**Waitress-shaped delivery robot for restaurants**

**Who needs it**
- A rental firm places it in restaurants by the month. It takes dishes from kitchen to table, and its figure is part of the attraction.
- Units change venue often. Staff and guests shove them, lean on them and spill on them.

**What it does**
- Carries two trays in the common 14 × 18 inch format (356 × 456 mm), 5 kg on each.
- Dishes stand 650 to 1,050 mm above the floor. The lower tray takes dishes 120 mm tall.
- Guests send it off by touch from either side. Staff give it orders from behind.
- Finds its own way, and also follows the magnetic tape and floor tags that some venues have.

**Moving about**
- At least 0.7 m/s; drives through 650 mm gaps between chairs; turns round in a 1.4 m aisle.
- Loaded, it climbs and holds on a 1:12 ramp, starts over a 3 mm floor edge from rest, and keeps driving on floors 4 mm out of level.
- Stops within 0.4 m from full speed on a dry, level floor. The stop button works whatever the software does.

**Staying upright**
- Stands a 10 degree tilt in any direction, loaded or empty.
- Empty, stands a sideways push of 13 % of its weight at 1.5 m height.
- Loaded, stands 150 N on a tray's front edge.

**Size, mass and power**
- 1.4 to 1.75 m tall; 40 kg without dishes, for two people and a van.
- 24 V, 50 W on average, 8 hours a charge.

**Upkeep**
- Spills must not reach the electrics. The outside is wiped daily.
- Battery and boards are reached on site with hand tools, without taking the figure apart.

**Making**
- 600 a year, at a middle price.
- The maker is a sheet-metal and plastics workshop. It has no hand lay-up, and its deburring tumbler takes nothing over 300 mm.

**Design reasoning**

Positions are ahead of or behind the base's middle.

**1. A tall body with its dishes out in front**

I estimate 45 kg empty, with the centre of mass 413 mm up and 3 mm behind the middle. With 10 kg on the trays it moves to 495 mm up and 52 mm ahead. That sets the cases:
- Ramp: 540 N / 12 = 45 N, plus about 15 N of rolling drag.
- Side push: 0.13 × 440 N × 1.5 m = 86 N m.
- 3 mm edge: the front casters carry 269 N on wheels of 25 mm radius, which takes 0.54 × 269 = 145 N.

**2. Stand on the tyres, not on the casters**

Two driven tyres, 460 mm apart, sit 70 mm behind the middle. Two casters swivel 191 mm ahead.
- Sprung drive wheels between four casters would leave the body standing on casters 220 and 268 mm apart. The casters alone hold only 440 N × 0.123 m = 54 N m, and the wheel springs add to that only once the body leans.
- On rigid tyres, one lifts at 440 × 0.167 = 73 N m.
- A single front caster also gives 73 N m, but nothing catches the body after that.

A wider axle would help, but 555 mm already leaves only 47 mm a side in a 650 mm gap.

**3. Both tyres must keep their load on old tiles**

With a fixed front beam, a twisted floor can put all 269 N on one caster. That takes 269 × 110 / 460 = 64 N off a tyre that carries 135 N. So the beam rocks on a 10 mm pin, 1.5 degrees each way. This allows 5.8 mm between the casters, or 12 mm between the tyres. A rubber buffer over each caster ends the travel. The 60 × 25 × 3 steel tube sees about 4 MPa.

Two sprung tail casters hang 2 mm clear of the floor and catch a backward lean. At the foot of a ramp they must rise 106 / 12 − 2 = 6.8 mm, and they have about 7.3 mm. A skid 8 mm off the floor, 63 mm ahead of the front casters' contact, lands at 7 degrees.

**4. Drive and brakes**

| | Needed | Available |
|---|---|---|
| Speed | 0.7 m/s | 3,000 rpm / 20 on a 106 mm tyre: 0.83 m/s |
| Ramp | 60 N | 2 × 2.3 N m / 0.053 m = 87 N |
| 3 mm edge | 145 N | 2 × 4.9 / 0.053 = 185 N, briefly |
| Gearhead bearings | 160 N a tyre, 320 N if the other lifts | 500 N |

The bearings' margin lets the hub sit straight on the 14 mm gearhead shaft, if the supplier confirms it for a load 28 mm from the flange. Each gearmotor bolts to a 4 mm steel cheek, and two ribs join the cheeks under the chassis plate.

Spring-applied brakes give 91 N, but grip sets the stop. At a friction of 0.6 the tyres hold 0.6 × 270 / (1 + 0.6 × 495 / 245) = 73 N, which stops 55 kg in 0.26 m.

**5. Steel carries the trays; the figure only covers it**

A moulded shell can vary by 1 %, or 9 mm over the 900 mm skirt. Trays hung on it would not sit level. So a 40 × 40 × 2 steel column rises from the top deck to a yoke, and bent 20 × 20 × 2 tubes run through the arms to the hands.

The robot's tail lifts at about 197 N on the middle of the lower tray's edge. Each arm then bends with 98 N × 0.515 m + 19 N m = 70 N m. At the shoulder holes, with a section modulus of 700 mm³, that is 100 MPa of 235. Once the front casters move ahead, the edge can take 327 N, and each arm 103 N m or 147 MPa. Near the edge's corner, one arm takes nearly all the load: at most 172 MPa now, but 327 N × 0.515 m + 19 N m = 187 N m or 268 MPa then. So the tubes must be strengthened when the casters move.

Cross rails, screwed to these tubes at the hands, carry the upper tray, and folded side brackets hang the lower one from them. A separate arm for the lower tray would need another opening in the skirt.

**6. A seamless figure at 600 a year**

Injection tools for a 900 mm skirt don't pay at this volume, and formed half-shells would show a seam. I use rotationally moulded PA6, 4 mm thick, from split moulds. The skirt hangs from the waist, and pins at its hem slide in grommets, so its error ends near the floor. Rubber grommets let each hand ride with its steel core.

**7. Soup above, electronics below**

The battery slides in low at the rear, where its 5 kg balances the trays. The boards and computer face the same hatch. A foam gasket seals the hatch, a roof on its inner face covers the switchgear and computer, and the top deck is open under the speaker.

The stop button's closed contact feeds both the drive relay and the brakes, so the software has no say.

**8. Seeing past its own tray**

A laser scanner looks out of a slot about 190 mm up, but the lower tray reaches 260 mm ahead of the skirt. An ultrasonic sensor therefore looks up past the tray's rim and switches about 0.85 m ahead of it. Tape sensors sit on aluminium plates, which leave the tape's field alone.

Astern, the ultrasonic sensor above the hatch tilts its 60 degree cone up by 9.5. Half a metre back it alone would miss all below 570 − 500 × tan 20.5° = 383 mm, a crawling child included. A second one in the hatch, 260 mm up, sees down to 260 − 187 = 73 mm there.

**Making**
- Skirt, torso, head and arms: rotational moulding, routing, paint.
- Trays (ABS) and visor (acrylic): thermoforming, routing.
- Frame: laser-cut and folded sheet and sawn tube in S235, welded, then powder-coated.
- Side brackets: folded 5052 aluminium, 299 mm long for the tumbler, but 364 mm corner to corner, so the maker must confirm the fit. Longer parts, such as chassis plate, cross rails and hatch, need deburring by hand.
- Hubs, pillars, bushes and pins: turned.
- Bought: gearmotors with brakes and encoders, casters, 24 V 20 Ah battery, scanner, sensors, screen, touch pads, switchgear.

**Cables**
- No cable crosses a suspension joint. The floor sensors sit on the frame, not on the rocking beam.
- One loom runs up the column to six round sockets behind the screen.

**Assembly**
1. Weld the chassis; fit front axle, tail casters, floor sensors and drives.
2. Add battery box, decks, boards and switchgear.
3. Bolt on the column with its loom.
4. Lower the skirt, then the torso with its head.
5. Close and weld the arm shells round their cores, paint them, bond them into the torso and bolt the cores to the yoke.
6. Plug the sockets, then fit screen, tray frame, battery and hatch.

**Service**
- Twelve hatch screws, the plugs of the hatch's sensor and the battery, and two clamp screws free the battery.
- The screen comes off to reach the upper plugs, and the visor peels off to reach eyes and camera.

**Check against the brief**
- Tray format and 5 kg each: met.
- Dish heights: met, 727 and 931 mm. Lower tray's headroom: met, about 145 mm under the hands.
- Touch from either side, orders from behind: met, with a pad on each bracket and a screen on the back.
- Own navigation, tape and tags: equipped, to be tested.
- Speed: met, 0.83 m/s.
- 650 mm gap: met, 555 mm wide. 1.4 m aisle: met, the tray corner sweeps 1.22 m.
- Ramp: met by the sums, 60 N of 87 to climb and 45 N of 91 to hold. 3 mm edge: force met, but it needs a grip of 0.54; to be tested.
- 4 mm out of level: within the beam's travel; tyre grip to be tested.
- Stopping: 0.26 m by the sum, plus the brakes' closing time; to be tested. Stop button independent of software: met.
- 10 degree tilt: estimated 12.6 toward a front corner, on the beam's buffer, and 12.3 straight ahead if the dishes slide 80 mm forward. Empty, it leans back on the tail casters from about 9 degrees. To be tested.
- Side push: **missed**. It goes over at an estimated 81 N m of 86. The front casters must stand at least 50 mm further out each, under a squarer skirt foot: 440 N × 0.27 × 0.05 m adds 6 N m. That makes 87, only 1 % over on estimated weights, so a push test must settle the distance.
- 150 N on a tray edge: it doesn't tip below 197 N at the edge's middle, or about 170 N near a corner, but at 150 N the front casters carry about 620 N, so the chassis plate's strength is to be tested.
- Height: met, 1,560 mm.
- Mass: **missed**, about 45 kg. Question to the buyer: may the 5 kg battery be carried separately? What the new casters, plate, arm tubes and skirt foot add must be saved elsewhere.
- 8 hours: only with a new pack, 480 Wh × 0.9 / 50 W = 8.6 h; one worn by 8 % falls short. The 50 W itself is to be tested, and the pack sized to it with room for wear.
- Spills and wiping: to be tested, once screen and touch pads have seals, which the model lacks.
- Service access: met.
- 600 a year: the processes suit it. Price: not costed.

**Trade-offs, and what must change**
- A child's whole weight on the lower tray tips the robot. The front casters must also move at least 50 mm ahead, which raises the limit to 540 × 0.173 / 0.286 = 327 N, a child of 33 kg. It takes a new skirt mould, stronger casters and stronger arm tubes, and a tip test must show whether it is enough.
- With all the front load on one caster, the chassis plate reaches an estimated 210 MPa of 235. The plate must be stiffened over the front axle, to suit the casters' new places and the 540 + 327 = 867 N they carry just before the robot tips. Strain-gauge the stiffened plate first.
- On a wet ramp the brakes have little grip to spare. So the controller must turn the robot at the head of each mapped ramp and back it down: nose uphill, its tyres carry 540 × (123 + 41) / 245 = 361 N instead of 181. The view astern is to be tested.
- Releasing the brakes by hand needs some battery charge.
- The arm leads are sealed in with the cores, so a broken one means cutting the elbow.

The model that follows doesn't have the new casters, plate, arm tubes, skirt foot and seals yet. It can't be released before these and the mass are settled and the view astern is tested.

design.py (build123d, millimetres) builds the pieces and their assembly, and ends with product, the parts list, where each made piece names the folder of its shop programs. Its other words: bodies: what moves as one, the first standing still; joins: how the copies of a body hold; joints: a tree, each at 0 in the pose drawn; stops: copies that meet at the end of a range; couples: gears, screws, belts and cables; rolls: how it runs on the floor; springs: their two ends; cables: drawn only; order: each copy with the way it comes from, and how far; show: about six seconds of the product at work; along: threaded on before the wire is fixed; carries: the load of its use; yearly: how many are made in a year; spec: the ratings, loads, sizes and flows of such a product; drives: what moves each axis; tools: tool points with their payload; unit: two parts of one bought reducer or screw. Part 1 of 4:

FILE: design.py
"""Waitress-style food delivery robot: a moulded figure with two trays on a differential drive, with a rocking front axle and sprung tail casters.

Front is -Y, its left is +X.
"""

import math
from functools import cache
from itertools import accumulate

from build123d import *


# ---------------------------------------------------------------- shells
WALL = 4
MELT, LIP_FILL = 1.3, 0.7  # the melt rounds the inner corners
MID_Y = 4  # the line of column, shoulders and neck
RING = 40  # points round a section
HEM_Z, HEM_R, WAIST_Z, NECK_Z = 30, 10, 930, 1310
# height, half width, front, back, fullness (front, back)
SKIRT_ROWS = [(15, 278, -249, 234, 2.8), (100, 275, -251, 226, 2.8), (170, 267, -246, 217, 2.8), (230, 256, -235, 207, 2.8), (430, 218, -198, 174, 2.75),
              (600, 186, -166, 146, 2.7), (750, 156, -136, 121, 2.6), (850, 131, -107, 102, 2.55), (945, 101, -68, 80, 2.5)]
TORSO_ROWS = [(915, 109, -78, 86, 2.5, 2.5), (955, 105, -73, 82, 2.5, 2.7), (1000, 122, -94, 82, 2.5, 3), (1045, 137, -120, 84, 2.5, 3.3),
              (1085, 143, -133, 85, 2.5, 3.5),
              (1130, 147, -120, 85, 2.6, 3.6), (1180, 151, -88, 80, 3, 3.7), (1212, 152, -66, 72, 3.2, 3.5), (1232, 146, -55, 63, 3, 3),
              (1241, 116, -51, 60, 2.4, 2.4),
              (1250, 74, -50, 58, 2.1, 2.1), (1268, 52, -48, 56, 2, 2), (1325, 49, -45, 53, 2, 2)]
# shoulder: inner edge x, z, outer edge x, z, half depth; the first row tapers the spigot's end
SHOULDER_ROWS = [(112, 1071, 112, 1219, 45), (130, 1064, 134, 1226, 52), (138, 1064, 152, 1226, 52), (142, 1063, 180, 1219, 53), (145, 1060, 202, 1198, 54),
                 (146, 1055, 211, 1160, 54), (146, 1048, 213, 1105, 51), (146, 1020, 213, 1030, 46), (146, 975, 212, 975, 42)]
# elbow to hand: front or top edge y, z, back or bottom edge y, z, half width, fullness
FOREARM_ROWS = [(-38, 945, 45, 925, 33, 2.2), (-42, 932, 38, 888, 33, 2.2), (-51, 926, 10, 866, 33, 2.2), (-66, 923, -40, 862, 32, 2.2),
                (-100, 919, -100, 865, 31, 2.2),
                (-155, 914, -155, 870, 29, 2.4), (-210, 914, -210, 875, 28, 2.6), (-255, 914, -255, 876, 33, 2.6), (-280, 914, -280, 876, 33, 2.6)]
ARM_X, ARM_FULL, HAND_TIP, SPIGOT_X, BOND_GAP = 179, 2.3, 34, 126, 0.2
ARMHOLE_GAP = (0.2, 0.8, 1.8)  # above, beside and under the spigot: over 1 % of moulding spread goes to the armpit, filled with adhesive
ELBOW_TILT, LAP = 35, 4  # a half-lap seam lets the core in; it is welded and dressed before the arm is painted
ELBOW = Plane((ARM_X, -10, 901), x_dir=(1, 0, 0)).rotated((-ELBOW_TILT, 0, 0))
HEAD_R, HEAD_Z, EAR_X, EAR_R, EAR_CONE, EAR_BLEND = 130, 1430, 154, 52, 45, 20
VISOR_T, VISOR_CORNER, VISOR_LEDGE, VISOR_SEAM, REBATE_ROOT, LENS_HOLE = 2.5, 20, 7, 1.5, 1, 18
VISOR_TAPE, TAPE_MARGIN = 1.1, 1  # foam tape beds the visor on its ledge and lets the nylon swell under it
VISOR_HALF, VISOR_TOP, VISOR_BOTTOM, VISOR_WIDEST, VISOR_SIDE_R, VISOR_BROW_R = 103, 63, -75, 0, 150, 900  # about the head's middle
SLOT_Z, SLOT_H, SLOT_Y, SLOT_R, SLOT_ROOT, SLOT_LIP, SLOT_DRAFT = 170, 45, -160, 530, 7, 6, 2
SCANNER_Y, SCANNER_D, SCANNER_H, SCANNER_PITCH, SCANNER_SCREW_Y = -203, 64, 41, 40, -190
PROBE_ANGLE, PROBE_Z, PROBE_THREAD = 15, 192, 18  # obstacle sensors, M18 x 1
SONAR_Z, SONAR_TILT = (610, 570), 11  # ultrasonic sensors, M18 x 1: one looks ahead from under the lower tray, one astern
LOW_SONAR = (0, -44)  # a third one, about the hatch's middle, sees a crawling child when the robot backs
RECESS_DRAFT = 40
BACK_TILT, HATCH_Z, HATCH_DEPTH, POWER_Z, SOCKET_Z = 9.5, 305, 15, 680, 620
RELEASE_Z, RELEASE_TILT = 850, 12  # the button that frees the brakes, where a hand pushes the robot
HATCH, HATCH_T, HATCH_OPENING, HATCH_PITCH = (216, 452), 1.2, (180, 410), (198, 434)  # the battery slides out through it, and the plugs face it
HATCH_CORNER, HATCH_EDGE, HATCH_ROWS, GASKET_OPENING = 8, 0.3, 5, ((182, 418), 10)  # the outer edge is broken for the hand
HATCH_GASKET, SPEAKER_GASKET = (3, 2), (1.5, 1)  # closed-cell EPDM foam: free, as drawn, and squeezed
INSERT_HEAD = 8  # the hatch is screwed down on its inserts' heads, which set the squeeze
DRIP, DRIP_UP, DRIP_LIP, DRIP_FLANGE, DRIP_RELIEF, DRIP_NOTCH = (172, 142), 188, 8, 15, 4, (50, 20)  # the roof on the hatch's inner face
SPEAKER_Z, SPEAKER_TILT, SPEAKER_DEPTH, SPEAKER_D, SPEAKER_HOLE, SPEAKER_PCD = 882, 22, 5, 64, 45, 56
SCREEN_Z, SCREEN_Y, SCREEN, SCREEN_OPENING, SCREEN_PITCH = 1122, 70, (190, 124), (160, 100), (174, 108)
STOP_Z, BUTTON_THREAD, SOCKET_THREAD, SPOT_DEPTH, CURVE_GAP = 966, 22, 16, 0.6, 0.1
HEM_OPENING = [(50, -244), (95, -240), (140, -230), (185, -211), (230, -165), (230, 12), (250, 12), (250, 128), (200, 128), (200, 186), (140, 212), (95, 221),
               (50, 225)]  # notched for the drive wheels
HEM_CORNER, HEM_NOTCH_CORNER, HEM_FIXINGS = 90, 8, [(244, -96), (214, 146)]
SETTING_HOLE = 8  # the wide holes let the hem's pins find their grommets
WAIST_OPENING, WAIST_CORNER, WAIST_PITCH = (166, 68), 14, (96, 100)
WAIST_SHANK, WAIST_COLLAR, PILOT_PLAY = 10, (18, 7), 0.5  # four bushes hang the skirt on the column and centre the torso on it
NECK_HOLE, NECK_PITCH, NECK_BUSH, NECK_FLANGE = 30, (42, 42), (28, 10), (35, 1)  # a bush centres head and post on the neck
CLEAR = {3: 3.4, 4: 4.5, 5: 5.5, 6: 6.6, 8: 8.5}
INSERT_HOLE, CLINCH_HOLE = {3: 4, 4: 5}, {4: 5.4, 6: 8.7}
WASHERS = {4: (12, 4.3, 1.6), 6: (12, 6.4, 1.6)}  # DIN 7349 M4, ISO 7089 M6
LARGE_WASHER, SUNK_HEAD = (18, 6.4, 1.6), 9  # ISO 7093 M6, ISO 10642 M4
PITCH = {3: 0.5, 4: 0.7, 5: 0.8, 6: 1, 8: 1.25}

# ---------------------------------------------------------------- trays and their frame
TRAY, TRAY_CORNER, TRAY_DEPTH, TRAY_RIM, TRAY_DRAFT, TRAY_T, TRAY_ROOT = (456, 356), 55, 22, 9, 22, 2.8, 8  # 14 x 18 inch cafeteria size
TRAY_Y, TRAY_Z = (-268, -333), (928, 724)  # upper, lower: middle and underside
TRAY_SCREW_X, TRAY_SCREW_Y = 196, (118, -82)
TRAY_SPACER_D, TRAY_SPACER_T, BUFFER_D, BUFFER_X = 16, 3, 12, 70
SIDE_X, SIDE_T, SIDE_FLANGE, SIDE_BAND, SIDE_BLEND, SIDE_CORNER = 232, 3, 46, 16, 14, 5
ACCESS_HOLE = 8  # in the top flanges, for a driver to reach the screws of the lower tray and its rear rail
SIDE_TOP = (-131, -365)  # rear and front end; the rear one, under the upper tray, keeps the bracket inside the tumbler's 300
SIDE_BOTTOM, SIDE_WEB_TOP, SIDE_WEB_BOTTOM = (-148, -430), (-150, -308), (-180, -352)  # rear and front ends
RAIL, RAIL_T, RAIL_SCREW_X = (448, 30), 6, 208
RAIL_Y = ((-180, -268), (-250, -380))  # upper pair, lower pair
PAD, PAD_BOX, PAD_GLASS, PAD_PITCH, PAD_Y, PAD_Z, PAD_HOLE_Z = 86, 17, 3, 60, -232, 862, 890  # type 86 wall box
GUARD_X, GUARD, GUARD_PITCH = 128, (24, 22, 20), 14  # infrared sensors under the upper tray
CORE, CORE_WALL, CORE_R, CORE_Z, CORE_TOP, CORE_END = 20, 2, 60, 895, 1182, -286
RIVNUT_D, RIVNUT_HEAD, RIVNUT_L, SPACER_D, SPACER_HOLE = 9, (12, 1), 14, 12, 16
HAND_Z, HAND_GROOVE = FOREARM_ROWS[-1][1], 5  # grommets round the spacers make each hand ride with its core
ARM_CABLE_HOLE = 9  # across the hand, behind the pad

# ---------------------------------------------------------------- chassis and frame
PLATE_Z, PLATE_T = 100, 4
PLATE_TOP = PLATE_Z + PLATE_T
PLATE_EDGE, PLATE_CORNER = [(130, -222), (218, -125), (218, -30), (211, 20), (211, 119), (188, 124), (188, 172), (140, 204)], 8
PLATE_WINDOW, PLATE_WINDOW_Y, WINDOW_CORNER = (130, 80), -20, 20  # lets cooling air in
BEAM, BEAM_L, BEAM_WALL, BEAM_R, BEAM_Y, DRIVER_WAY = (60, 25), 280, 3, 4, -191, 9  # as far forward as the casters can swivel inside the hem
BEAM_Z = 70  # the casters' height
CASTER_X, CASTER_D, CASTER_W, CASTER_TRAIL, CASTER_PLATE, CASTER_T, CASTER_PITCH = 110, 50, 20, 16, 54, 2.5, (40, 40)
SKID_W, SKID_T, SKID_BEND, SKID_Y, SKID_Z, SKID_TAIL, SKID_PITCH = 150, 4, 5, -238, 8, 15, 120  # the bar under the hem catches a tilt forward at 7 degrees
LOCK_WASHER = (10, 6.4, 0.7)  # ribbed safety washer S6, pressed flat
NUT_PLATE, NUT_PLATE_T = (56, 52), 6
SENSOR_PLATE, SENSOR_T, SENSOR_PITCH, SENSOR_Z, SENSOR_DROP, PIN_WAY = (84, 70), 3, 60, 36, 15, 15
TAPE_SENSOR, TAG_READER = (120, 24, 17), (90, 22, 44)
HANGER_T, HANGER_W, HANGER_X, HANGER_SCREW_X, HANGER_ENDS = 4, 30, -21, -41, (-54, 9)  # brackets that steady the hem, measured outward from its screws
HEM_FLOAT, HEM_PIN = 10, 25  # their pins slide up and down in grommets, so that the skirt may be 1 % long or short
PILLAR_AF, PILLAR_L, PILLAR_THREAD, PILLAR_PITCH, PILLAR_Y, STUD_L = 12, 125, 14, (188, 150), 20, 22
DECK, DECK_Y, DECK_CORNER, DECK_BEVEL, MIDDLE_T, TOP_T = (230, 280), 15, 14, 52, 2, 4
BOARD_TRAY_W, BOARD_TRAY_T, BOARD_TRAY_H, BOARD_TRAY_Y, TRAY_LOCKS = 156, 3, 116, 57, [(65, 84), (-65, 84), (0, 142)]
MIDDLE_Z = PLATE_TOP + PILLAR_L
TOP_Z = MIDDLE_Z + MIDDLE_T + PILLAR_L
TUBE, BAR_H, TUBE_WALL, TUBE_R, COLUMN_TOP, WELD_PLATE_T = 40, 30, 2, 3, 1170, 6
WAIST_PLATE, WAIST_PLATE_T, WAIST_NOTCH, WELD_GAP = (116, 120), 4, (76, 30), 0.2
FOOT, FOOT_PITCH, FOOT_WAY, FOOT_Z = 110, (84, 84), 32, TOP_Z + TOP_T
YOKE_T, SLEEVE_D, SLEEVE_WALL, WELD_CHAMFER, COLUMN_CAP = 8, 10, 1.5, 1.5, (20, 3, 12)
YOKE, SHOULDER_Z, YOKE_SCREWS, BAR_START, FLANGE, FLANGE_PITCH = (150, 50), 1140, (38, 64), 27, (48, 76), 56
STAY_T, STAY_W, STAY_X, STAY_ENDS, STAY_SCREW_X = 3, 26, 100, (29, 81), 87.5  # two stays tie the torso's back to the yoke, behind the screen's bezel
FLANGE_X = ARM_X - CORE / 2 - RIVNUT_HEAD[1] - WELD_PLATE_T
BATTERY, BATTERY_Y, BOX_T, BOX_H = (165, 135, 115), 116, 1.2, 70  # low and at the rear, where it balances the trays
BATTERY_GRIP, BATTERY_LEAD = (90, 24, 22), (70, 170)  # a recess in its rear face, and the lead out of its top
XT60_AT, XT60_FLANGE, XT60_BODY, XT60_PITCH = (73, 132), (16, 34, 3), (11.5, 19, 9), 25  # the pack plugs into the top deck, just inside the hatch
CLAMP_T, CLAMP_W, CLAMP_FOOT, CLAMP_REACH, CLAMP_PITCH, CLAMP_SETTING = 2, 100, 20, 24, (70, 158), 3
FOAM = (90, 18, 2)  # squeezed from 3
POST_T, POST_W, POST_Y, POST_KNEE, POST_TOP = 2, 60, -88, -34, 1406  # carries the face plate inside the head
FACE_PLATE, FACE_PLATE_Z, FACE_T, FACE_SCREW_X, FACE_SCREW_Z, EYE_WINDOW = (132, 66), 1416, 2, 18, 1394, 22
EYE_X, EYE_Z, CAMERA_PITCH, CAMERA_WAY = 50, 1423, 24, 16
GROMMET_HOLE, GROMMET_BORE, GRIP_BORE, SMALL_GROMMET_HOLE, SMALL_GROMMET_BORE = 23, 18, 14, 12, 8
DRIVE_WAYS, PLATE_WAYS = [(97, 8), (-97, 8)], [(-40, -143), (-120, 128), (-135, -10)]
MIDDLE_WAYS = [(97, 20), (-97, 20), (-97, 135)]
TOP_WAYS = [(97, 135), (-97, 135)]
DIN_Y, DIN_L, DIN_PITCH, DIN_H = 108, 124, 90, 7.5  # EN 60715 TS 35 rail
DECK_DRAIN, DECK_DRAIN_Y = (90, 50), -85  # nothing electric stands under the speaker
STAND_T, STAND_FOOT, STAND_SCREW = 3, 30, 22  # two angles on the top deck turn the computer's sockets and the skirt's toward the hatch
COMPUTER, COMPUTER_AT, COMPUTER_PITCH = (96, 56, 26), (-85, 60, 410), (64, 36)
COMPUTER_PORTS, COMPUTER_PORT = {"main": -14, "camera": 6, "scanner": 26}, (13, 6, 9)  # along its rear edge; a port's mouth and depth
PLUG_AT, PLUG_STAND_W, PLUG_STAND_PITCH, SKIRT_PLUG = (75, 60, 446), 34, 18, (20, 40)  # GX20 round connector: thread and the plug's reach
BUST_PLUG, SOCKET_FLANGE, SOCKET_NOSE, SOCKET_TAIL = (12, 30), 1.5, 7, 10  # GX12 round connectors, behind the screen
BUST_SOCKETS = {"left arm": (67, 1102), "screen": (51, 1084), "stop": (-51, 1084), "right arm": (-67, 1102), "camera": (-35, 1102), "eyes": (35, 1102)}
SOCKET_PLATE, SOCKET_PLATE_T, SOCKET_PLATE_Y, SOCKET_PLATE_Z = (59, 42), 2, -2, 1093

# ---------------------------------------------------------------- drive units; "along" is measured outward from the cheek's inner face
# The robot stands on its front casters and on a wide, rigid drive axle behind its centre of mass, so its own weight gives the tyres their grip
TRACK, WHEEL_D, WHEEL_W, RIM_D, RIM_WALL, TYRE_EDGE = 460, 106, 32, 84, 4, 5
AXLE_Y, AXLE_Z = 70, WHEEL_D / 2
CHEEK_X, CHEEK_T, CHEEK_W, CHEEK_DROP, CHEEK_CORNER = 202, 4, 88, 32, 20
RIB, RIB_PITCH = (4, 30), 76  # two flat bars on edge join the cheeks under the plate
RATIO, MOTOR_RPM, RATED_TORQUE, PEAK_TORQUE = 20, 3000, 2.3, 4.9  # the peak is what the drivers' 4.9 A give: 185 N on the floor
GEAR_D, GEAR_L, GEAR_PILOT, GEAR_PCD, GEAR_COLLAR, GEAR_SHAFT, GEAR_SHAFT_END = 60, 42, 40, 52, 17, 14, 27.5
MOTOR_D, MOTOR_L, BRAKE_D, BRAKE_L, ENCODER_D, ENCODER_L = 60, 80, 54, 20, 40, 12  # the two brakes pull 91 N; the loaded tail would lift at 133
SHAFT_D, SPIGOT_D, SHAFT_THREAD = GEAR_SHAFT - 0.02, GEAR_PILOT - 0.04, 14
RIM_ALONG = TRACK / 2 - WHEEL_W / 2 - CHEEK_X
HUB_L, TYRE_SHOULDER, END_WASHER = 18, (88, 2), (18, CLEAR[5], 2)  # the hub sits straight on the gearhead's shaft; ISO 7094 M5
HUB_ALONG = RIM_ALONG - TYRE_SHOULDER[1]
HUB_KEY = (5, 14, HUB_ALONG + 8.5, 3)  # DIN 6885 A: width, length, middle, depth in the shaft
LEAD_IN = 0.5

# ---------------------------------------------------------------- sprung tail casters
TAIL_X, TAIL_Y, TAIL_LIFT = 134, 160, 2  # they hang just clear, so they take no load off the tyres; they catch a lean backward and yield at a ramp's foot
SWING_T, SWING_W, SWING_FORK = 4, 72, 30
SWING_Z = BEAM_Z + TAIL_LIFT
SWING_RANGE = (0, 5.1)
PIVOT_X, PIVOT_Z, PIVOT_LAND, PIN_D, PIN_HEAD, BUSH_D, BUSH_FLANGE, PIVOT_PLAY = 52, 56, 14, 10, (14, 2.5), 12, (18, 1), 0.3
SHIM = (16, 10, 0.5)  # DIN 988, chosen to suit the two folded widths
CLEVIS_T, CLEVIS_W = 3, 2 * PIVOT_X + SWING_FORK
CLEVIS_GAP = SWING_W + 2 * (BUSH_FLANGE[1] + SHIM[2] + PIVOT_PLAY)
CLEVIS_HALF = CLEVIS_GAP / 2 + CLEVIS_T
PIN_GROOVE_D, PIN_GROOVE_W, PIN_TAIL, PIN_FLOAT = 8, 1.05, 2.5, 0.8  # DIN 6799 8
SPRING_X, SPRING_OD, SPRING_WIRE, SPRING_COILS, SPRING_FREE = 96, 17, 2, 6, 33  # 8 N/mm: 39 N at the caster, rising to 56
SPRING_L = PLATE_Z - SWING_Z - SWING_T
GUIDE_D, GUIDE_L, GUIDE_SLOT, REBOUND, BUMP, BUMP_STUD = 10, 30, (13, 11), (18, TAIL_LIFT), (15, 10), 10

# ---------------------------------------------------------------- rocking front axle
# The caster beam turns on a pin at its middle, so the frame rests on three points and an uneven floor leaves both tyres their load
ROCKER_Z, ROCKER_RANGE = BEAM_Z + BEAM[1] / 2, (-1.5, 1.5)
ROCKER_W, ROCKER_LAND = 74, 10.5
ROCKER_GAP = BEAM[0] + 2 * (BUSH_FLANGE[1] + SHIM[2] + PIVOT_PLAY)
ROCKER_HALF = ROCKER_GAP / 2 + CLEVIS_T
BEAM_BUFFER, BUFFER_STEM = (16, 2), 6  # one over each caster meets the plate at the end of the range

# ---------------------------------------------------------------- boards; sockets by name: place on the board
BOARD_T, BOARD_HOLE, STANDOFF_L, STANDOFF_D = 1.6, 3.2, 8, 4.2
MAIN, MAIN_PITCH, MAIN_Z = (150, 100), (140, 90), 297  # upright, facing the hatch
MAIN_SOCKETS = {"left arm": (-54, 43), "right arm": (-36, 43), "stop": (-18, 43), "screen": (-2, 43), "eyes": (10, 43), "relay": (22, 43),
                "charger": (36, 43), "computer": (53, 43), "left driver": (-52, -43), "left probe": (-34, -43), "front tape": (-22, -43), "tag": (-9, -43),
                "rear tape": (4, -43), "speaker": (16, -43), "right probe": (27, -43), "right driver": (49, -43), "power": (66, 24),
                "front sonar": (-66, 12), "rear sonar": (-66, 3), "low sonar": (-2, -20)}
DRIVER, DRIVER_PITCH, DRIVER_AT = (68, 52), (58, 42), [(44, 128), (-44, 128)]
DRIVER_SOCKETS = {"power": (-16, 17), "motor": (7, 17), "brake": (19, 19), "control": (-11, -20), "encoder": (13, -20)}
EYE, EYE_PITCH, EYE_RING = (32, 46), 37, 17


# ---------------------------------------------------------------- sculpted surfaces
def smooth(rows, step):
    """Rows at even steps, on curves that pass through the given ones and never overshoot them."""
    gaps = [max(abs(v - u) for u, v in zip(a, b)) for a, b in zip(rows, rows[1:])]
    rates = [[(v - u) / h for u, v in zip(a, b)] for a, b, h in zip(rows, rows[1:], gaps)]
    slopes = [rates[0], *([2 * p * q / (p + q) if p * q > 0 else 0 for p, q in zip(a, b)] for a, b in zip(rates, rates[1:])), rates[-1]]
    marks = [0, *accumulate(gaps)]
    count = round(marks[-1] / step)
    out = []
    for s in (marks[-1] * i / count for i in range(count + 1)):
        k = min(sum(s >= m for m in marks[1:]), len(gaps) - 1)
        t, h = (s - marks[k]) / gaps[k], gaps[k]
        out.append([(1 + 2 * t) * (1 - t) ** 2 * a + t * (1 - t) ** 2 * h * p + t * t * (3 - 2 * t) * b + t * t * (t - 1) * h * q
                    for a, b, p, q in zip(rows[k], rows[k + 1], slopes[k], slopes[k + 1])])
    return out


def row_at(rows, z):
    return min(smooth(rows, 0.25), key=lambda row: abs(row[0] - z))


def oval(centre, side, ahead, behind, n_ahead, n_behind):
    """A section's points, from the back round; n is 2 for an ellipse and more for a fuller shape."""
    points = []
    for k in range(RING):
        c, s = math.sin(2 * math.pi * k / RING), -math.cos(2 * math.pi * k / RING)
        n = n_ahead if s > 0 else n_behind
        r = (abs(c) ** n + abs(s) ** n) ** (-1 / n)
        points.append(centre + side * (r * c) + (ahead if s > 0 else behind) * (r * abs(s)))
    return points


def trunk_rings(rows, step):
    return [oval(Vector(0, MID_Y, z), Vector(half, 0, 0), Vector(0, front - MID_Y, 0), Vector(0, back - MID_Y, 0), n[0], n[-1])
            for z, half, front, back, *n in smooth(rows, step)]


def arm_rings():
    """Sections of the left arm: out of the shoulder, down, round the elbow, and forward to the domed hand."""
    rows = [(xi, zi, xo, zo, MID_Y - d, (zi + zo) / 2, MID_Y + d, (zi + zo) / 2, ARM_FULL) for xi, zi, xo, zo, d in SHOULDER_ROWS]
    rows += [(ARM_X - w, (za + zb) / 2, ARM_X + w, (za + zb) / 2, ya, za, yb, zb, n) for ya, za, yb, zb, w, n in FOREARM_ROWS]
    rings = []
    for xi, zi, xo, zo, ya, za, yb, zb, n in smooth(rows, 12):
        centre, ahead = Vector(xi + xo, ya + yb, zi + zo) / 2, Vector(0, ya - yb, za - zb) / 2
        rings.append(oval(centre, Vector(xo - xi, 0, zo - zi) / 2, ahead, -ahead, n, n))
    dome = map(math.radians, (18, 34, 48, 60, 70, 79, 86))
    return rings + [[centre + (p - centre) * math.cos(a) - Vector(0, HAND_TIP * math.sin(a), 0) for p in rings[-1]] for a in dome]


def inset_rings(rings, inset):
    """The same sections, moved in square to the surface; the two end ones stay flat."""
    out = []
    for i, ring in enumerate(rings):
        before, after = rings[max(i - 1, 0)], rings[min(i + 1, len(rings) - 1)]
        normals = [(ring[(k + 1) % RING] - ring[k - 1]).cross(after[k] - before[k]).normalized() for k in range(RING)]
        way = math.copysign(inset, normals[0].dot(ring[RING // 2] - ring[0]))
        moved = [p + n * way for p, n in zip(ring, normals)]
        if i in (0, len(rings) - 1):
            axis = (ring[1] - ring[0]).cross(ring[RING // 3] - ring[0]).normalized()
            level = sum(p.dot(axis) for p in moved) / RING
            moved = [p + axis * (level - p.dot(axis)) for p in moved]
        out.append(moved)
    return out


def skin(rings, inset):
    """One smooth solid lofted through the sections."""
    rings = inset_rings(rings, inset) if inset else rings
    side = Face.make_surface_from_array_of_points([r + r[:1] for r in rings], tol=0.08, min_deg=3, max_deg=3)
    return Solid(Shell([side, *(Face(Wire([e])) for e in side.edges() if e.is_closed)]))


def melt_corner(end):
    """The bevel that the melt leaves where a flat end meets the wall, inside."""
    edge, out = end.edge(), end.normal_at()
    rim = [(edge @ t, (edge % t).cross(out)) for t in ((k / RING + 0.37) % 1 for k in range(RING))]
    way = math.copysign(1, rim[0][1].dot(end.center() - rim[0][0]))
    wires = [Wire([Edge.make_spline([p + n * way * (MELT - depth) - out * depth for p, n in rim], periodic=True)]) for depth in (-2, 8)]
    with BuildPart() as corner:
        with Locations(end.center() - out * 3):
            Box(2 * ARM_X, 2 * ARM_X, 8)
        add(Solid.make_loft(wires, ruled=True), mode=Mode.SUBTRACT)
    return corner.part


def recess(floor, size, corner, inset):
    """A drafted pocket that opens along the floor's normal; inset gives its far side."""
    slope, grow = math.tan(math.radians(RECESS_DRAFT)), inset * math.tan(math.radians(45 - RECESS_DRAFT / 2))
    with BuildPart() as pocket:
        for height in (0, 30):
            more = grow + height * slope
            with BuildSketch(floor.offset(height - inset)):
                if corner:
                    RectangleRounded(size[0] + 2 * more, size[1] + 2 * more, corner + more)
                else:
                    Circle(size / 2 + more)
        loft(ruled=True)
    return pocket.part


def grid(pitch, x=0, y=0):
    return [(x + i * pitch[0] / 2, y + j * pitch[1] / 2) for i, j in ((-1, -1), (1, -1), (1, 1), (-1, 1))]


def polar(pcd, count, start=0):
    return [(pcd / 2 * math.cos(a), pcd / 2 * math.sin(a)) for a in (math.radians(start + 360 * k / count) for k in range(count))]


def facing(origin, normal, x_dir=(1, 0, 0)):
    return Plane(origin, x_dir=x_dir, z_dir=normal)


def on_back(z, depth, tilt=BACK_TILT):
    """A plane on the skirt's sloping back, sunk by depth."""
    tilt = math.radians(tilt)
    return facing((0, row_at(SKIRT_ROWS, z)[3], z), (0, math.cos(tilt), math.sin(tilt)), (-1, 0, 0)).offset(-depth)


def on_front(z, depth, tilt):
    return facing((0, row_at(SKIRT_ROWS, z)[2], z), Vector(0, -1, 0).rotate(Axis.X, -tilt)).offset(-depth)


HATCH_FLOOR, POWER_SEAT, SOCKET_SEAT = on_back(HATCH_Z, HATCH_DEPTH), on_back(POWER_Z, -CURVE_GAP), on_back(SOCKET_Z, -CURVE_GAP)
RELEASE_SEAT = on_back(RELEASE_Z, -CURVE_GAP, RELEASE_TILT)
HATCH_WAY, HATCH_SEAT = facing(HATCH_FLOOR.origin, (0, 1, 0), (-1, 0, 0)), HATCH_FLOOR.offset(HATCH_GASKET[1])
SONAR_SEATS = [on_front(SONAR_Z[0], -CURVE_GAP, SONAR_TILT), on_back(SONAR_Z[1], -CURVE_GAP)]
LOW_SONAR_SEAT = facing(HATCH_SEAT.offset(HATCH_T).from_local_coords(LOW_SONAR), HATCH_SEAT.z_dir, (-1, 0, 0))
SPEAKER_FLOOR = on_front(SPEAKER_Z, SPEAKER_DEPTH, SPEAKER_TILT)
SCREEN_FLOOR = facing((0, SCREEN_Y, SCREEN_Z), (0, 1, 0), (-1, 0, 0))
STOP_SEAT = facing((0, row_at(TORSO_ROWS, STOP_Z)[3] - SPOT_DEPTH, STOP_Z), (0, 1, 0), (-1, 0, 0))
PROBE_SEATS = [facing(Vector(0, SLOT_Y + SLOT_R, PROBE_Z) + way * SLOT_R, way, way.cross(Vector(0, 0, -1)))
               for way in (Vector(0, -1, 0).rotate(Axis.Z, s * PROBE_ANGLE) for s in (1, -1))]
PANEL_HOLES = [(POWER_SEAT, BUTTON_THREAD), (RELEASE_SEAT, BUTTON_THREAD), (SOCKET_SEAT, SOCKET_THREAD), *((seat, PROBE_THREAD) for seat in SONAR_SEATS)]
PANEL_PLAY, SPOT_MARGIN, SCANNER_CABLE_HOLE = 0.3, 8, 20  # the hole under the scanner passes its USB plug
HEM_SCREWS = [(s * x, y) for s in (1, -1) for x, y in HEM_FIXINGS]
WAIST_SCREWS, NECK_SCREWS = grid(WAIST_PITCH, 0, MID_Y), grid(NECK_PITCH, 0, MID_Y)
SCANNER_SCREWS = [(s * SCANNER_PITCH / 2, SCANNER_SCREW_Y) for s in (1, -1)]
STAY_SCREWS = [(-s * STAY_SCREW_X, SHOULDER_Z - SCREEN_Z) for s in (1, -1)]
HATCH_SCREWS = [(s * HATCH_PITCH[0] / 2, (k / (HATCH_ROWS - 1) - 0.5) * HATCH_PITCH[1]) for s in (1, 0, -1) for k in range(HATCH_ROWS)
                if s or k in (0, HATCH_ROWS - 1)]
SPEAKER_SCREWS = polar(SPEAKER_PCD, 3, 270)


def hem_opening():
    with BuildSketch() as sketch:
        Polygon(*HEM_OPENING, *[(-x, y) for x, y in HEM_OPENING[::-1]], align=None)
        notch = [v for v in sketch.vertices() if v.Y > 0 and abs(v.X) > HEM_FIXINGS[1][0] + HANGER_X]
        fillet([v for v in sketch.vertices() if v not in notch], HEM_CORNER)
        fillet([sketch.vertices().sort_by_distance(v)[0] for v in notch], HEM_NOTCH_CORNER)
    return sketch.sketch


def waist_opening():
    with BuildSketch() as sketch:
        with Locations((0, MID_Y)):
            RectangleRounded(*WAIST_OPENING, WAIST_CORNER)
    return sketch.sketch


def hatch_opening():
    with BuildSketch() as sketch:
        RectangleRounded(*HATCH_OPENING, 10)
    return sketch.sketch


def screen_opening():
    with BuildSketch() as sketch:
        RectangleRounded(*SCREEN_OPENING, 8)
    return sketch.sketch


def in_arcs(points):
    """A closed outline through a section's points, as a router cuts it."""
    with BuildSketch() as sketch:
        with BuildLine():
            for k in range(0, RING, 2):
                ThreePointArc(points[k], points[k + 1], points[(k + 2) % RING])
        make_face()
    return sketch.sketch


def armhole():
    """The shoulder spigot's section with room for the bond line, in y and z."""
    _, low, _, high, depth = SHOULDER_ROWS[1]
    high, ahead, low = high + ARMHOLE_GAP[0], Vector(depth + ARMHOLE_GAP[1], 0), low - ARMHOLE_GAP[2]
    return in_arcs(oval(Vector(MID_Y, (low + high) / 2), Vector(0, (high - low) / 2), ahead, -ahead, ARM_FULL, ARM_FULL))


def visor_outline(grow):
    """A barrel shape: what four circles share, with round corners."""
    arcs = [(0, VISOR_TOP - VISOR_BROW_R, VISOR_BROW_R), (0, VISOR_BOTTOM + VISOR_BROW_R, VISOR_BROW_R),
            *((s * (VISOR_SIDE_R - VISOR_HALF), VISOR_WIDEST, VISOR_SIDE_R) for s in (1, -1))]
    with BuildSketch() as sketch:
        Rectangle(3 * VISOR_HALF, 3 * VISOR_HALF)
        for x, y, radius in arcs:
            with Locations(Location((x, y), 90 if x else 0)):
                Circle(radius + grow, mode=Mode.INTERSECT)
        fillet(sketch.vertices(), VISOR_CORNER + grow)
    return sketch.sketch


def cut_through(plane, outline, depth, above=0):
    """A prism under a plane, to take away from a wall."""
    return extrude(plane.offset(above) * outline, amount=depth + above, dir=-plane.z_dir, mode=Mode.PRIVATE)


def bores(plane, points, d, depth, above=0):
    return [Solid.make_cylinder(d / 2, depth + above, Plane(plane.from_local_coords((x, y, -depth)), z_dir=plane.z_dir)) for x, y in points]


def from_below(z):
    return facing((0, 0, z), (0, 0, -1))


def flipped(points):
    """Points in plan, as a plane that looks down reads them."""
    return [(x, -y) for x, y in points]


# ---------------------------------------------------------------- shells
@cache
def skirt_body(inset):
    axis = Axis((0, SLOT_Y + SLOT_R, 0), (0, 0, 1))
    with BuildPart() as body:
        add(skin(trunk_rings(SKIRT_ROWS, 40), inset))
        split(bisect_by=Plane.XY.offset(HEM_Z + inset), keep=Keep.TOP)
        split(bisect_by=Plane.XY.offset(WAIST_Z - inset), keep=Keep.BOTTOM)
        fillet(body.faces().sort_by(Axis.Z)[0].edges(), HEM_R - inset)
        if inset:
            add(melt_corner(body.faces().sort_by(Axis.Z)[-1]), mode=Mode.SUBTRACT)
        with BuildSketch(Plane.YZ, mode=Mode.PRIVATE) as slot:  # the scanner's slot, deepest in front and running out at the sides
            floor, roof, reach = SLOT_Z - inset, SLOT_Z + SLOT_H + inset, 150
            Polygon((SLOT_Y - reach, floor), (SLOT_Y + inset, floor), (SLOT_Y + inset, roof),
                    (SLOT_Y - reach, roof + reach * math.tan(math.radians(SLOT_DRAFT))), align=None)
            fillet(slot.vertices().group_by(Axis.X)[-1], SLOT_ROOT + inset)
        add(revolve(slot.sketch.rotate(axis, -45), axis, 90, mode=Mode.PRIVATE), mode=Mode.SUBTRACT)
        outside = max(body.faces(), key=lambda f: f.area)
        fillet(outside.inner_wires()[0].edges(), SLOT_LIP - inset * LIP_FILL)
        add(recess(HATCH_FLOOR, (HATCH[0] + 6, HATCH[1] + 6), 10, inset), mode=Mode.SUBTRACT)
        add(recess(SPEAKER_FLOOR, SPEAKER_D + 3, 0, inset), mode=Mode.SUBTRACT)
    return body.part


def make_skirt():
    deep = WALL + 2
    with BuildPart() as skirt:
        add(skirt_body(0))
        add(skirt_body(WALL), mode=Mode.SUBTRACT)
        add([cut_through(Plane.XY.offset(HEM_Z + HEM_R), hem_opening(), 2 * HEM_R),
             cut_through(Plane.XY.offset(WAIST_Z), waist_opening(), deep, 1),
             cut_through(HATCH_WAY, hatch_opening(), 45, 45),
             *bores(HATCH_FLOOR, HATCH_SCREWS, INSERT_HOLE[4], deep, 1),
             *bores(SPEAKER_FLOOR, [(0, 0)], SPEAKER_HOLE, deep, 1),
             *bores(SPEAKER_FLOOR, SPEAKER_SCREWS, INSERT_HOLE[3], deep, 1),
             *bores(Plane.XY.offset(WAIST_Z), WAIST_SCREWS, WAIST_SHANK + PILOT_PLAY, deep, 1),
             *bores(Plane.XY.offset(HEM_Z + deep), HEM_SCREWS, SETTING_HOLE, 2 * deep),
             *bores(Plane.XY.offset(SLOT_Z), SCANNER_SCREWS, CLEAR[3], deep, 1),
             *bores(Plane.XY.offset(SLOT_Z), [(0, SCANNER_Y)], SCANNER_CABLE_HOLE, deep, 1),
             *(hole for seat in PROBE_SEATS for hole in bores(seat, [(0, 0)], PROBE_THREAD + PANEL_PLAY, deep, 1)),
             *(hole for seat, d in PANEL_HOLES for hole in bores(seat, [(0, 0)], d + PANEL_PLAY, deep, 2))], mode=Mode.SUBTRACT)
    return skirt.part


@cache
def torso_body(inset):
    with BuildPart() as body:
        add(skin(trunk_rings(TORSO_ROWS, 9), inset))
        split(bisect_by=Plane.XY.offset(WAIST_Z + inset), keep=Keep.TOP)
        split(bisect_by=Plane.XY.offset(NECK_Z - inset), keep=Keep.BOTTOM)
        if inset:
            add([melt_corner(end) for end in body.faces().filter_by(Plane.XY)], mode=Mode.SUBTRACT)
        add(recess(SCREEN_FLOOR, (SCREEN[0] + 4, SCREEN[1] + 4), 8, inset), mode=Mode.SUBTRACT)
    return body.part


ARMHOLE_FLOOR, COUNTERSINK = SPIGOT_X - 8, SUNK_HEAD + 0.2


def make_torso():
    deep = WALL + 2
    with BuildPart() as torso:
        add(torso_body(0))
        add(torso_body(WALL), mode=Mode.SUBTRACT)
        add([cut_through(Plane.YZ.offset(ARM_X), armhole(), ARM_X - ARMHOLE_FLOOR),
             cut_through(Plane.YZ.offset(-ARMHOLE_FLOOR), armhole(), ARM_X - ARMHOLE_FLOOR),
             cut_through(Plane.XY.offset(WAIST_Z + deep), waist_opening(), 2 * deep),
             cut_through(SCREEN_FLOOR, screen_opening(), deep, 1),
             *bores(SCREEN_FLOOR, grid(SCREEN_PITCH), INSERT_HOLE[4], deep, 1),
             *bores(SCREEN_FLOOR, STAY_SCREWS, CLEAR[4], deep, 1),
             *bores(Plane.XY.offset(WAIST_Z + deep), WAIST_SCREWS, WAIST_COLLAR[0] + PILOT_PLAY, 2 * deep),
             *bores(Plane.XY.offset(NECK_Z), [(0, MID_Y)], NECK_HOLE + PILOT_PLAY, deep, 1),
             *bores(Plane.XY.offset(NECK_Z), NECK_SCREWS, CLEAR[4], deep, 1),
             *bores(STOP_SEAT, [(0, 0)], BUTTON_THREAD + PANEL_PLAY, deep, 2)], mode=Mode.SUBTRACT)
        add(bores(STOP_SEAT, [(0, 0)], BUTTON_THREAD + SPOT_MARGIN, 0, 3), mode=Mode.SUBTRACT)
        with Locations(SCREEN_FLOOR), Locations(*STAY_SCREWS):
            Cone(0, COUNTERSINK / 2, COUNTERSINK / 2, align=(Align.CENTER, Align.CENTER, Align.MAX), mode=Mode.SUBTRACT)
    return torso.part


FACE = facing((0, MID_Y, HEAD_Z), (0, -1, 0))
REBATE_R = HEAD_R - VISOR_T - VISOR_TAPE


def ball(radius):
    """A ball about the head's middle, with its poles at the ears and its seam behind."""
    with BuildPart() as solid:
        with BuildSketch(Plane((0, MID_Y, HEAD_Z))):
            Circle(radius)
            split(bisect_by=Plane.ZX)
        revolve(axis=Axis((0, MID_Y, HEAD_Z), (1, 0, 0)))
    return solid.part


@cache
def head_body(inset):
    cone, tip, dome = math.radians(EAR_CONE), EAR_R - inset, EAR_X - EAR_R
    touch = Vector(dome + tip * math.sin(cone), tip * math.cos(cone))
    root = touch + Vector(-math.cos(cone), math.sin(cone)) * 45
    with BuildPart() as rebate:
        add(cut_through(FACE, visor_outline(VISOR_SEAM + inset), 0, HEAD_R + 10))
        add(ball(REBATE_R - inset), mode=Mode.SUBTRACT)
        fillet(rebate.faces().filter_by(GeomType.SPHERE).edges(), REBATE_ROOT + inset)
    with BuildPart() as body:
        with BuildSketch(Plane((0, MID_Y, HEAD_Z))) as profile:
            with BuildLine():
                Polyline(touch, root, (root.X, 0), (EAR_X - inset, 0))
                RadiusArc((EAR_X - inset, 0), touch, -tip)
            make_face()
            mirror(about=Plane.YZ)
            Circle(HEAD_R - inset)
            split(bisect_by=Plane.ZX)
            fillet([v for v in profile.vertices() if v.Y > touch.Y + 1], EAR_BLEND + inset)
        revolve(axis=Axis((0, MID_Y, HEAD_Z), (1, 0, 0)))
        split(bisect_by=Plane.XY.offset(NECK_Z + inset), keep=Keep.TOP)
        add(rebate.part, mode=Mode.SUBTRACT)
    return body.part


def make_head():
    deep = WALL + 2
    with BuildPart() as head:
        add(head_body(0))
        add(head_body(WALL), mode=Mode.SUBTRACT)
        add([cut_through(FACE, visor_outline(-VISOR_LEDGE), 0, HEAD_R + 10),
             *bores(Plane.XY.offset(NECK_Z + deep), [(0, MID_Y)], NECK_HOLE, 2 * deep),
             *bores(Plane.XY.offset(NECK_Z + deep), NECK_SCREWS, CLEAR[4], 2 * deep)], mode=Mode.SUBTRACT)
    return head.part


def make_visor():
    with BuildPart() as visor:
        add(cut_through(FACE, visor_outline(0), 0, HEAD_R + 10))
        add(ball(HEAD_R), mode=Mode.INTERSECT)
        add(ball(HEAD_R - VISOR_T), mode=Mode.SUBTRACT)
        add(bores(FACE, [(0, 0)], LENS_HOLE, 0, HEAD_R + 10), mode=Mode.SUBTRACT)
    return visor.part


def make_visor_tape():
    """As it lies round the ledge, off the roll."""
    with BuildPart() as tape:
        add(cut_through(FACE, visor_outline(-TAPE_MARGIN), 0, HEAD_R + 10))
        add(ball(HEAD_R - VISOR_T), mode=Mode.INTERSECT)
        add(ball(REBATE_R), mode=Mode.SUBTRACT)
        add(cut_through(FACE, visor_outline(TAPE_MARGIN - VISOR_LEDGE), 0, HEAD_R + 10), mode=Mode.SUBTRACT)
    return tape.part


@cache
def arm_body(inset):
    return skin(arm_rings(), inset)


@cache
def arm_shell():
    with BuildPart() as arm:
        add(arm_body(0))
        add(arm_body(WALL), mode=Mode.SUBTRACT)
        split(bisect_by=Plane.YZ.offset(SPIGOT_X), keep=Keep.TOP)
    return arm.part


@cache
def lap_outline(grow):
    """The middle of the wall at the elbow, in the seam's plane."""
    seam = ELBOW.offset(LAP / 2)
    middle = seam.to_local_coords(arm_body(WALL / 2 - grow).intersect(seam).face().outer_wire())
    return in_arcs([Vector(*tuple(middle @ (k / RING))[:2]) for k in range(RING)])


def make_upper_arm_left():
    with BuildPart() as arm:
        add(arm_shell())
        split(bisect_by=ELBOW.offset(BOND_GAP / 2), keep=Keep.TOP)
        add(cut_through(ELBOW.offset(LAP + BOND_GAP), lap_outline(BOND_GAP), 2 * LAP), mode=Mode.SUBTRACT)
    return arm.part


def make_upper_arm_right():
    with BuildPart() as arm:
        add(mirror(make_upper_arm_left(), Plane.YZ, mode=Mode.PRIVATE))
    return arm.part


HAND_TOP = Plane.XY.offset(CORE_Z + 25)
SPACER_HOLES = [(ARM_X, y) for y in RAIL_Y[0]]


def make_forearm():
    with BuildPart() as arm:
        add(arm_shell())
        split(bisect_by=ELBOW.offset(LAP), keep=Keep.BOTTOM)
        with BuildSketch(ELBOW):
            Rectangle(ARM_X, ARM_X)
            add(lap_outline(0), mode=Mode.SUBTRACT)
        extrude(amount=2 * LAP, mode=Mode.SUBTRACT)
        add([*bores(HAND_TOP, SPACER_HOLES, SPACER_HOLE, 25),
             *bores(Plane.YZ.offset(ARM_X), [(PAD_Y, PAD_HOLE_Z)], ARM_CABLE_HOLE, 40, 40)], mode=Mode.SUBTRACT)
    return arm.part


def tray_outline(inset=0):
    with BuildSketch() as sketch:
        RectangleRounded(TRAY[0] - 2 * inset, TRAY[1] - 2 * inset, TRAY_CORNER - inset)
    return sketch.sketch


def tray_form(skin_t, margin):
    """The rim's plane with the dish hanging from it, grown by the sheet's thickness."""
    slope = math.tan(math.radians(TRAY_DRAFT))
    top, bottom = TRAY_DEPTH - skin_t, TRAY_T - skin_t
    mouth = TRAY_RIM - skin_t * math.tan(math.radians(45 - TRAY_DRAFT / 2))
    with BuildPart() as form:
        add([Plane.XY.offset(top) * tray_outline(mouth), Plane.XY.offset(bottom) * tray_outline(mouth + (top - bottom) * slope)])
        loft(ruled=True)
        with Locations((0, 0, top)):
            Box(TRAY[0] + 2 * margin, TRAY[1] + 2 * margin, 12, align=(Align.CENTER, Align.CENTER, Align.MIN))
        fillet(form.faces().sort_by(Axis.Z)[0].edges(), TRAY_ROOT + skin_t)
        fillet(form.faces().filter_by(Plane.XY).sort_by(Axis.Z)[1].inner_wires()[0].edges(), 2 * TRAY_T - skin_t)
    return form.part


TRAY_SCREWS = [(s * TRAY_SCREW_X, y) for s in (1, -1) for y in TRAY_SCREW_Y]

def make_tray():
    with BuildPart() as tray:
        add(tray_form(TRAY_T, 10))
        add(tray_form(0, 20), mode=Mode.SUBTRACT)
        extrude(tray_outline(), amount=TRAY_DEPTH, mode=Mode.INTERSECT)
        add(bores(Plane.XY, TRAY_SCREWS, CLEAR[4], 1, 2 * TRAY_T), mode=Mode.SUBTRACT)
    return tray.part


# ---------------------------------------------------------------- helpers for plates, sheet and turned work
UP = (Align.CENTER, Align.CENTER, Align.MIN)
DOWN = (Align.CENTER, Align.CENTER, Align.MAX)


def folded(points, t, radius):
    """The section of a sheet of thickness t that lies left of a line of points, with its bends."""
    points = [Vector(p) for p in points]
    ways = [(b - a).normalized() for a, b in zip(points, points[1:])]
    lefts = [w.rotate(Axis.Z, 90) for w in ways]
    far = [points[0] + lefts[0] * t, *(p + (a + b) * (t / (1 + a.dot(b))) for p, a, b in zip(points[1:], lefts, lefts[1:])), points[-1] + lefts[-1] * t]
    with BuildSketch() as section:
        with BuildLine():
            Polyline(*points, *far[::-1], close=True)
        make_face()
        for near, other, a, b in zip(points[1:], far[1:], ways, ways[1:]):
            inside, outside = (other, near) if a.cross(b).Z > 0 else (near, other)
            fillet(section.vertices().sort_by_distance(inside)[0], radius)
            fillet(section.vertices().sort_by_distance(outside)[0], radius + t)
    return section.sketch


def swept(plane, section, width):
    """A section drawn out evenly to both sides of its plane."""
    return extrude(plane.offset(-width / 2) * section, amount=width, dir=plane.z_dir, mode=Mode.PRIVATE)


def turned(profile):
    """A solid of revolution about Z from (diameter, z) corners."""
    with BuildPart() as solid:
        with BuildSketch(Plane.XZ):
            with BuildLine():
                Polyline(*[(d / 2, z) for d, z in profile], close=True)
            make_face()
        revolve(axis=Axis.Z)
    return solid.part


def sleeve(outside, bore, low, high):
    return turned([(bore, low), (outside, low), (outside, high), (bore, high)])


def holes(points, d):
    """Round holes in the sketch at hand."""
    with Locations(*points):
        Circle(d / 2, mode=Mode.SUBTRACT)


def both_sides(points):
    return [(s * x, y) for s in (1, -1) for x, y in points]


def tube_section(width, height, wall, radius):
    with BuildSketch() as section:
        RectangleRounded(width, height, radius)
        RectangleRounded(width - 2 * wall, height - 2 * wall, radius - wall, mode=Mode.SUBTRACT)
    return section.sketch


def mirrored(part):
    with BuildPart() as other:
        add(mirror(part, Plane.YZ, mode=Mode.PRIVATE))
    return other.part


# ---------------------------------------------------------------- chassis
CASTERS, TAILS, GUIDES = both_sides([(CASTER_X, BEAM_Y)]), both_sides([(TAIL_X, TAIL_Y)]), both_sides([(SPRING_X, TAIL_Y)])
PILLARS = grid(PILLAR_PITCH, 0, PILLAR_Y)
HANGER_SCREWS = both_sides([(x + HANGER_SCREW_X, y) for x, y in HEM_FIXINGS])
CLAMP_SCREWS = grid(CLAMP_PITCH, 0, BATTERY_Y)
FOOT_SCREWS = grid(FOOT_PITCH, 0, MID_Y)
DIN_SCREWS = both_sides([(DIN_PITCH / 2, DIN_Y)])
COMPUTER_SEAT, PLUG_SEAT = facing(COMPUTER_AT, (1, 0, 0), (0, 0, 1)), facing(PLUG_AT, (0, 1, 0), (0, 0, 1))
STAND_SCREWS = [tuple(seat.from_local_coords((0, s * pitch / 2, -STAND_SCREW)))[:2]
                for seat, pitch in ((COMPUTER_SEAT, COMPUTER_PITCH[1]), (PLUG_SEAT, PLUG_STAND_PITCH)) for s in (1, -1)]
XT60_SCREWS = [(XT60_AT[0], XT60_AT[1] + s * XT60_PITCH / 2) for s in (1, -1)]
BOARD_TRAY_Z = MIDDLE_Z + MIDDLE_T
MAIN_SEAT, DRIVER_SEAT = facing((0, BOARD_TRAY_Y, MAIN_Z), (0, 1, 0), (-1, 0, 0)), Plane.XY.offset(BOARD_TRAY_Z)
BOARD_SCREWS = [(MAIN_SEAT, grid(MAIN_PITCH)), (DRIVER_SEAT, [p for at in DRIVER_AT for p in grid(DRIVER_PITCH, *at)])]


def make_chassis_plate():
    with BuildPart() as plate:
        with BuildSketch() as sketch:
            Polygon(*PLATE_EDGE, *[(-x, y) for x, y in PLATE_EDGE[::-1]], align=None)
            fillet(sketch.vertices(), PLATE_CORNER)
            with Locations((0, PLATE_WINDOW_Y)):
                RectangleRounded(*PLATE_WINDOW, WINDOW_CORNER, mode=Mode.SUBTRACT)
            holes(PILLARS, CLEAR[6])
            holes(HANGER_SCREWS, SPACER_HOLE)
            holes(GUIDES, CLEAR[8])
            holes(TAILS, CLEAR[4])
            holes(DRIVE_WAYS + PLATE_WAYS, GROMMET_HOLE)
            holes(SCANNER_SCREWS, DRIVER_WAY)
            holes(CLAMP_SCREWS, 4)
        extrude(amount=PLATE_T)
    return plate.part


BEAM_CASTER_SCREWS = both_sides(grid(CASTER_PITCH, CASTER_X, 0))
SENSOR_SCREWS, SKID_SCREWS = both_sides([(SENSOR_PITCH / 2, 0)]), both_sides([(SKID_PITCH / 2, 0)])
DRIVER_WAYS, BUFFER_HOLES = [(x, y - BEAM_Y) for x, y in SCANNER_SCREWS], both_sides([(CASTER_X, 0)])


def make_caster_beam():
    """Built about its pivot. The two upright holes right through it let a driver reach the scanner's screws."""
    width, height = BEAM
    with BuildPart() as beam:
        add(swept(Plane.YZ, tube_section(width, height, BEAM_WALL, BEAM_R), BEAM_L))
        add([*bores(from_below(-height / 2), BEAM_CASTER_SCREWS, CLEAR[6], BEAM_WALL + 2, 1),
             *bores(from_below(-height / 2), SKID_SCREWS, 6, BEAM_WALL + 2, 1),
             *bores(Plane.XY, DRIVER_WAYS, DRIVER_WAY, height, height),
             *bores(Plane.XY.offset(height / 2), BUFFER_HOLES, BUFFER_STEM, BEAM_WALL + 2, 1),
             *bores(Plane.XZ, [(0, 0)], BUSH_D, width, width)], mode=Mode.SUBTRACT)
    return beam.part


SKID_FRONT = SKID_Y - BEAM_Y


def make_skid():
    """Built under the caster beam's middle. It lands ahead of the casters if they catch at speed, and clears the foot of a 1:10 ramp."""
    with BuildPart() as skid:
        add(swept(Plane.YZ, folded([(SKID_TAIL, 0), (SKID_FRONT, 0), (SKID_FRONT, SKID_Z - BEAM_Z)], SKID_T, SKID_BEND), SKID_W))
        fillet(skid.edges().filter_by(Axis.Y).group_by(Axis.Z)[0], 6)
        add([*bores(Plane.XY, SKID_SCREWS, CLEAR[6], 2 * SKID_T, 1), *bores(Plane.XY, DRIVER_WAYS, DRIVER_WAY, 2 * SKID_T, 1)], mode=Mode.SUBTRACT)
    return skid.part


def make_nut_plate():
    with BuildPart() as plate:
        with BuildSketch():
            RectangleRounded(*NUT_PLATE, 4)
            holes(grid(CASTER_PITCH), 6)
        extrude(amount=NUT_PLATE_T)
    return plate.part


SENSOR_RISE = PLATE_Z - SENSOR_DROP - SENSOR_Z
BEAM_SENSOR_SCREWS = [(x, SENSOR_RISE) for x, _ in SENSOR_SCREWS]


def make_sensor_plate():
    """The large hole clears the head of the caster beam's pin."""
    with BuildPart() as plate:
        with BuildSketch():
            with Locations((0, SENSOR_RISE / 2)):
                RectangleRounded(*SENSOR_PLATE, 5)
            holes(SENSOR_SCREWS, CLEAR[4])
            holes(BEAM_SENSOR_SCREWS, CLEAR[3])
            holes([(0, ROCKER_Z - SENSOR_Z)], PIN_WAY)
        extrude(amount=SENSOR_T)
    return plate.part


HANGER_Z = PLATE_TOP + HEM_FLOAT


def make_skirt_bracket():
    foot = HEM_Z + WALL
    line = [(HANGER_ENDS[0], HANGER_Z), (HANGER_X, HANGER_Z), (HANGER_X, foot), (HANGER_ENDS[1], foot)]
    with BuildPart() as bracket:
        add(swept(Plane.XZ, folded(line, HANGER_T, HANGER_T), HANGER_W))
        add([*bores(Plane.XY.offset(HANGER_Z), [(HANGER_SCREW_X, 0)], CLINCH_HOLE[6], 1, 2 * HANGER_T),
             *bores(Plane.XY.offset(foot), [(0, 0)], CLINCH_HOLE[6], 1, 2 * HANGER_T)], mode=Mode.SUBTRACT)
    return bracket.part


PILLAR_DRILL = PILLAR_THREAD + 5


def make_pillar():
    end = [(0, 0), (6, 0), (6, PILLAR_THREAD), (5, PILLAR_THREAD), (5, PILLAR_DRILL), (0, PILLAR_DRILL + 1.5)]
    with BuildPart() as pillar:
        with BuildSketch():
            RegularPolygon(PILLAR_AF / 2, 6, major_radius=False)
        extrude(amount=PILLAR_L)
        add([turned(end), turned([(d, PILLAR_L - z) for d, z in end])], mode=Mode.SUBTRACT)
    return pillar.part


def make_middle_deck():
    with BuildPart() as deck:
        with BuildSketch():
            with Locations((0, DECK_Y)):
                RectangleRounded(*DECK, DECK_CORNER)
            with Locations((0, -20)):
                RectangleRounded(130, 140, DECK_CORNER, mode=Mode.SUBTRACT)
            holes(PILLARS, CLEAR[6])
            holes(MIDDLE_WAYS, GROMMET_HOLE)
            holes(TRAY_LOCKS, CLINCH_HOLE[4])
        extrude(amount=MIDDLE_T)
    return deck.part


def make_board_tray():
    """The drivers lie on its foot and the main board stands on its back, so that every socket is seen and reached from the hatch."""
    line = [(BOARD_TRAY_Y, BOARD_TRAY_Z + BOARD_TRAY_H), (BOARD_TRAY_Y, BOARD_TRAY_Z), (DECK_Y + DECK[1] / 2, BOARD_TRAY_Z)]
    with BuildPart() as tray:
        add(swept(Plane.YZ, folded(line, BOARD_TRAY_T, BOARD_TRAY_T), BOARD_TRAY_W))
        with BuildSketch(MAIN_SEAT):
            RectangleRounded(116, 62, 10)
        extrude(amount=BOARD_TRAY_T, mode=Mode.SUBTRACT)
        add([*(hole for seat, points in BOARD_SCREWS for hole in bores(seat, points, STANDOFF_D, 1, 2 * BOARD_TRAY_T)),
             *bores(DRIVER_SEAT, TRAY_LOCKS, CLEAR[4], 1, 2 * BOARD_TRAY_T)], mode=Mode.SUBTRACT)
    return tray.part


def make_top_deck():
    with BuildPart() as deck:
        with BuildSketch() as sketch:
            half, front, rear = DECK[0] / 2, DECK_Y - DECK[1] / 2, DECK_Y + DECK[1] / 2
            edge = [(half - DECK_BEVEL, front), (half, front + DECK_BEVEL), (half, rear)]
            Polygon(*edge, *[(-x, y) for x, y in edge[::-1]], align=None)
            fillet(sketch.vertices(), DECK_CORNER)
            with Locations((0, DECK_DRAIN_Y)):
                RectangleRounded(*DECK_DRAIN, DECK_CORNER, mode=Mode.SUBTRACT)
            with Locations(XT60_AT):
                RectangleRounded(XT60_BODY[0] + PANEL_PLAY, XT60_BODY[1] + PANEL_PLAY, 2, mode=Mode.SUBTRACT)
            holes(XT60_SCREWS, 3)
            holes(PILLARS + FOOT_SCREWS, CLEAR[6])
            holes(TOP_WAYS, GROMMET_HOLE)
            holes([(0, MID_Y)], FOOT_WAY)
            holes(DIN_SCREWS + STAND_SCREWS, 4)
        extrude(amount=TOP_T)
    return deck.part


def deck_stand(seat, above, width, foot_pitch, points, d):
    """An angle built about the seat of what it carries: X is up, and its foot points away from that side."""
    deck = FOOT_Z - seat.origin.Z
    with BuildPart() as stand:
        add(swept(Plane.XZ, folded([(above, 0), (deck, 0), (deck, -STAND_FOOT)], STAND_T, STAND_T), width))
        fillet(stand.edges().filter_by(Axis.Z).group_by(Axis.X)[-1], 4)
        add([*bores(Plane.XY, points, d, 2 * STAND_T, 1),
             *bores(Plane.YZ.offset(deck), both_sides([(foot_pitch / 2, -STAND_SCREW)]), CLEAR[4], 1, 2 * STAND_T)], mode=Mode.SUBTRACT)
    return stand.part


def make_computer_stand():
    return deck_stand(COMPUTER_SEAT, COMPUTER[0] / 2, COMPUTER[1], COMPUTER_PITCH[1], grid(COMPUTER_PITCH), CLEAR[4])


def make_plug_stand():
    return deck_stand(PLUG_SEAT, PLUG_STAND_W / 2, PLUG_STAND_W, PLUG_STAND_PITCH, [(0, 0)], SKIRT_PLUG[0] + PANEL_PLAY)


def make_battery_box():
    half, reach = BATTERY[0] / 2 + FOAM[2] + BOX_T, BATTERY[1] / 2 + CLAMP_FOOT
    with BuildPart() as box:
        add(swept(Plane.XZ, folded([(-half, BOX_H), (-half, 0), (half, 0), (half, BOX_H)], BOX_T, BOX_T), BATTERY[1]))
        fillet(box.edges().filter_by(Axis.X).group_by(Axis.Z)[-1], 8)
        with BuildSketch():
            RectangleRounded(CLAMP_W, 2 * reach, 4)
            holes(grid(CLAMP_PITCH), CLEAR[4])
        extrude(amount=BOX_T)
    return box.part


def make_battery_clamp():
    """Built about the pack's middle; one closes the box's front, the other its rear, set against the pack in their slots."""
    half, top = BATTERY[1] / 2, BATTERY[2] + FOAM[2]
    with BuildPart() as clamp:
        add(swept(Plane.YZ, folded([(half - CLAMP_REACH, top), (half, top), (half, 0), (half + CLAMP_FOOT, 0)], CLAMP_T, CLAMP_T), CLAMP_W))
        with BuildSketch(), Locations(*grid(CLAMP_PITCH)[2:]):
            SlotCenterToCenter(CLAMP_SETTING, CLEAR[4], rotation=90)
        extrude(amount=CLAMP_T, mode=Mode.SUBTRACT)
    return clamp.part
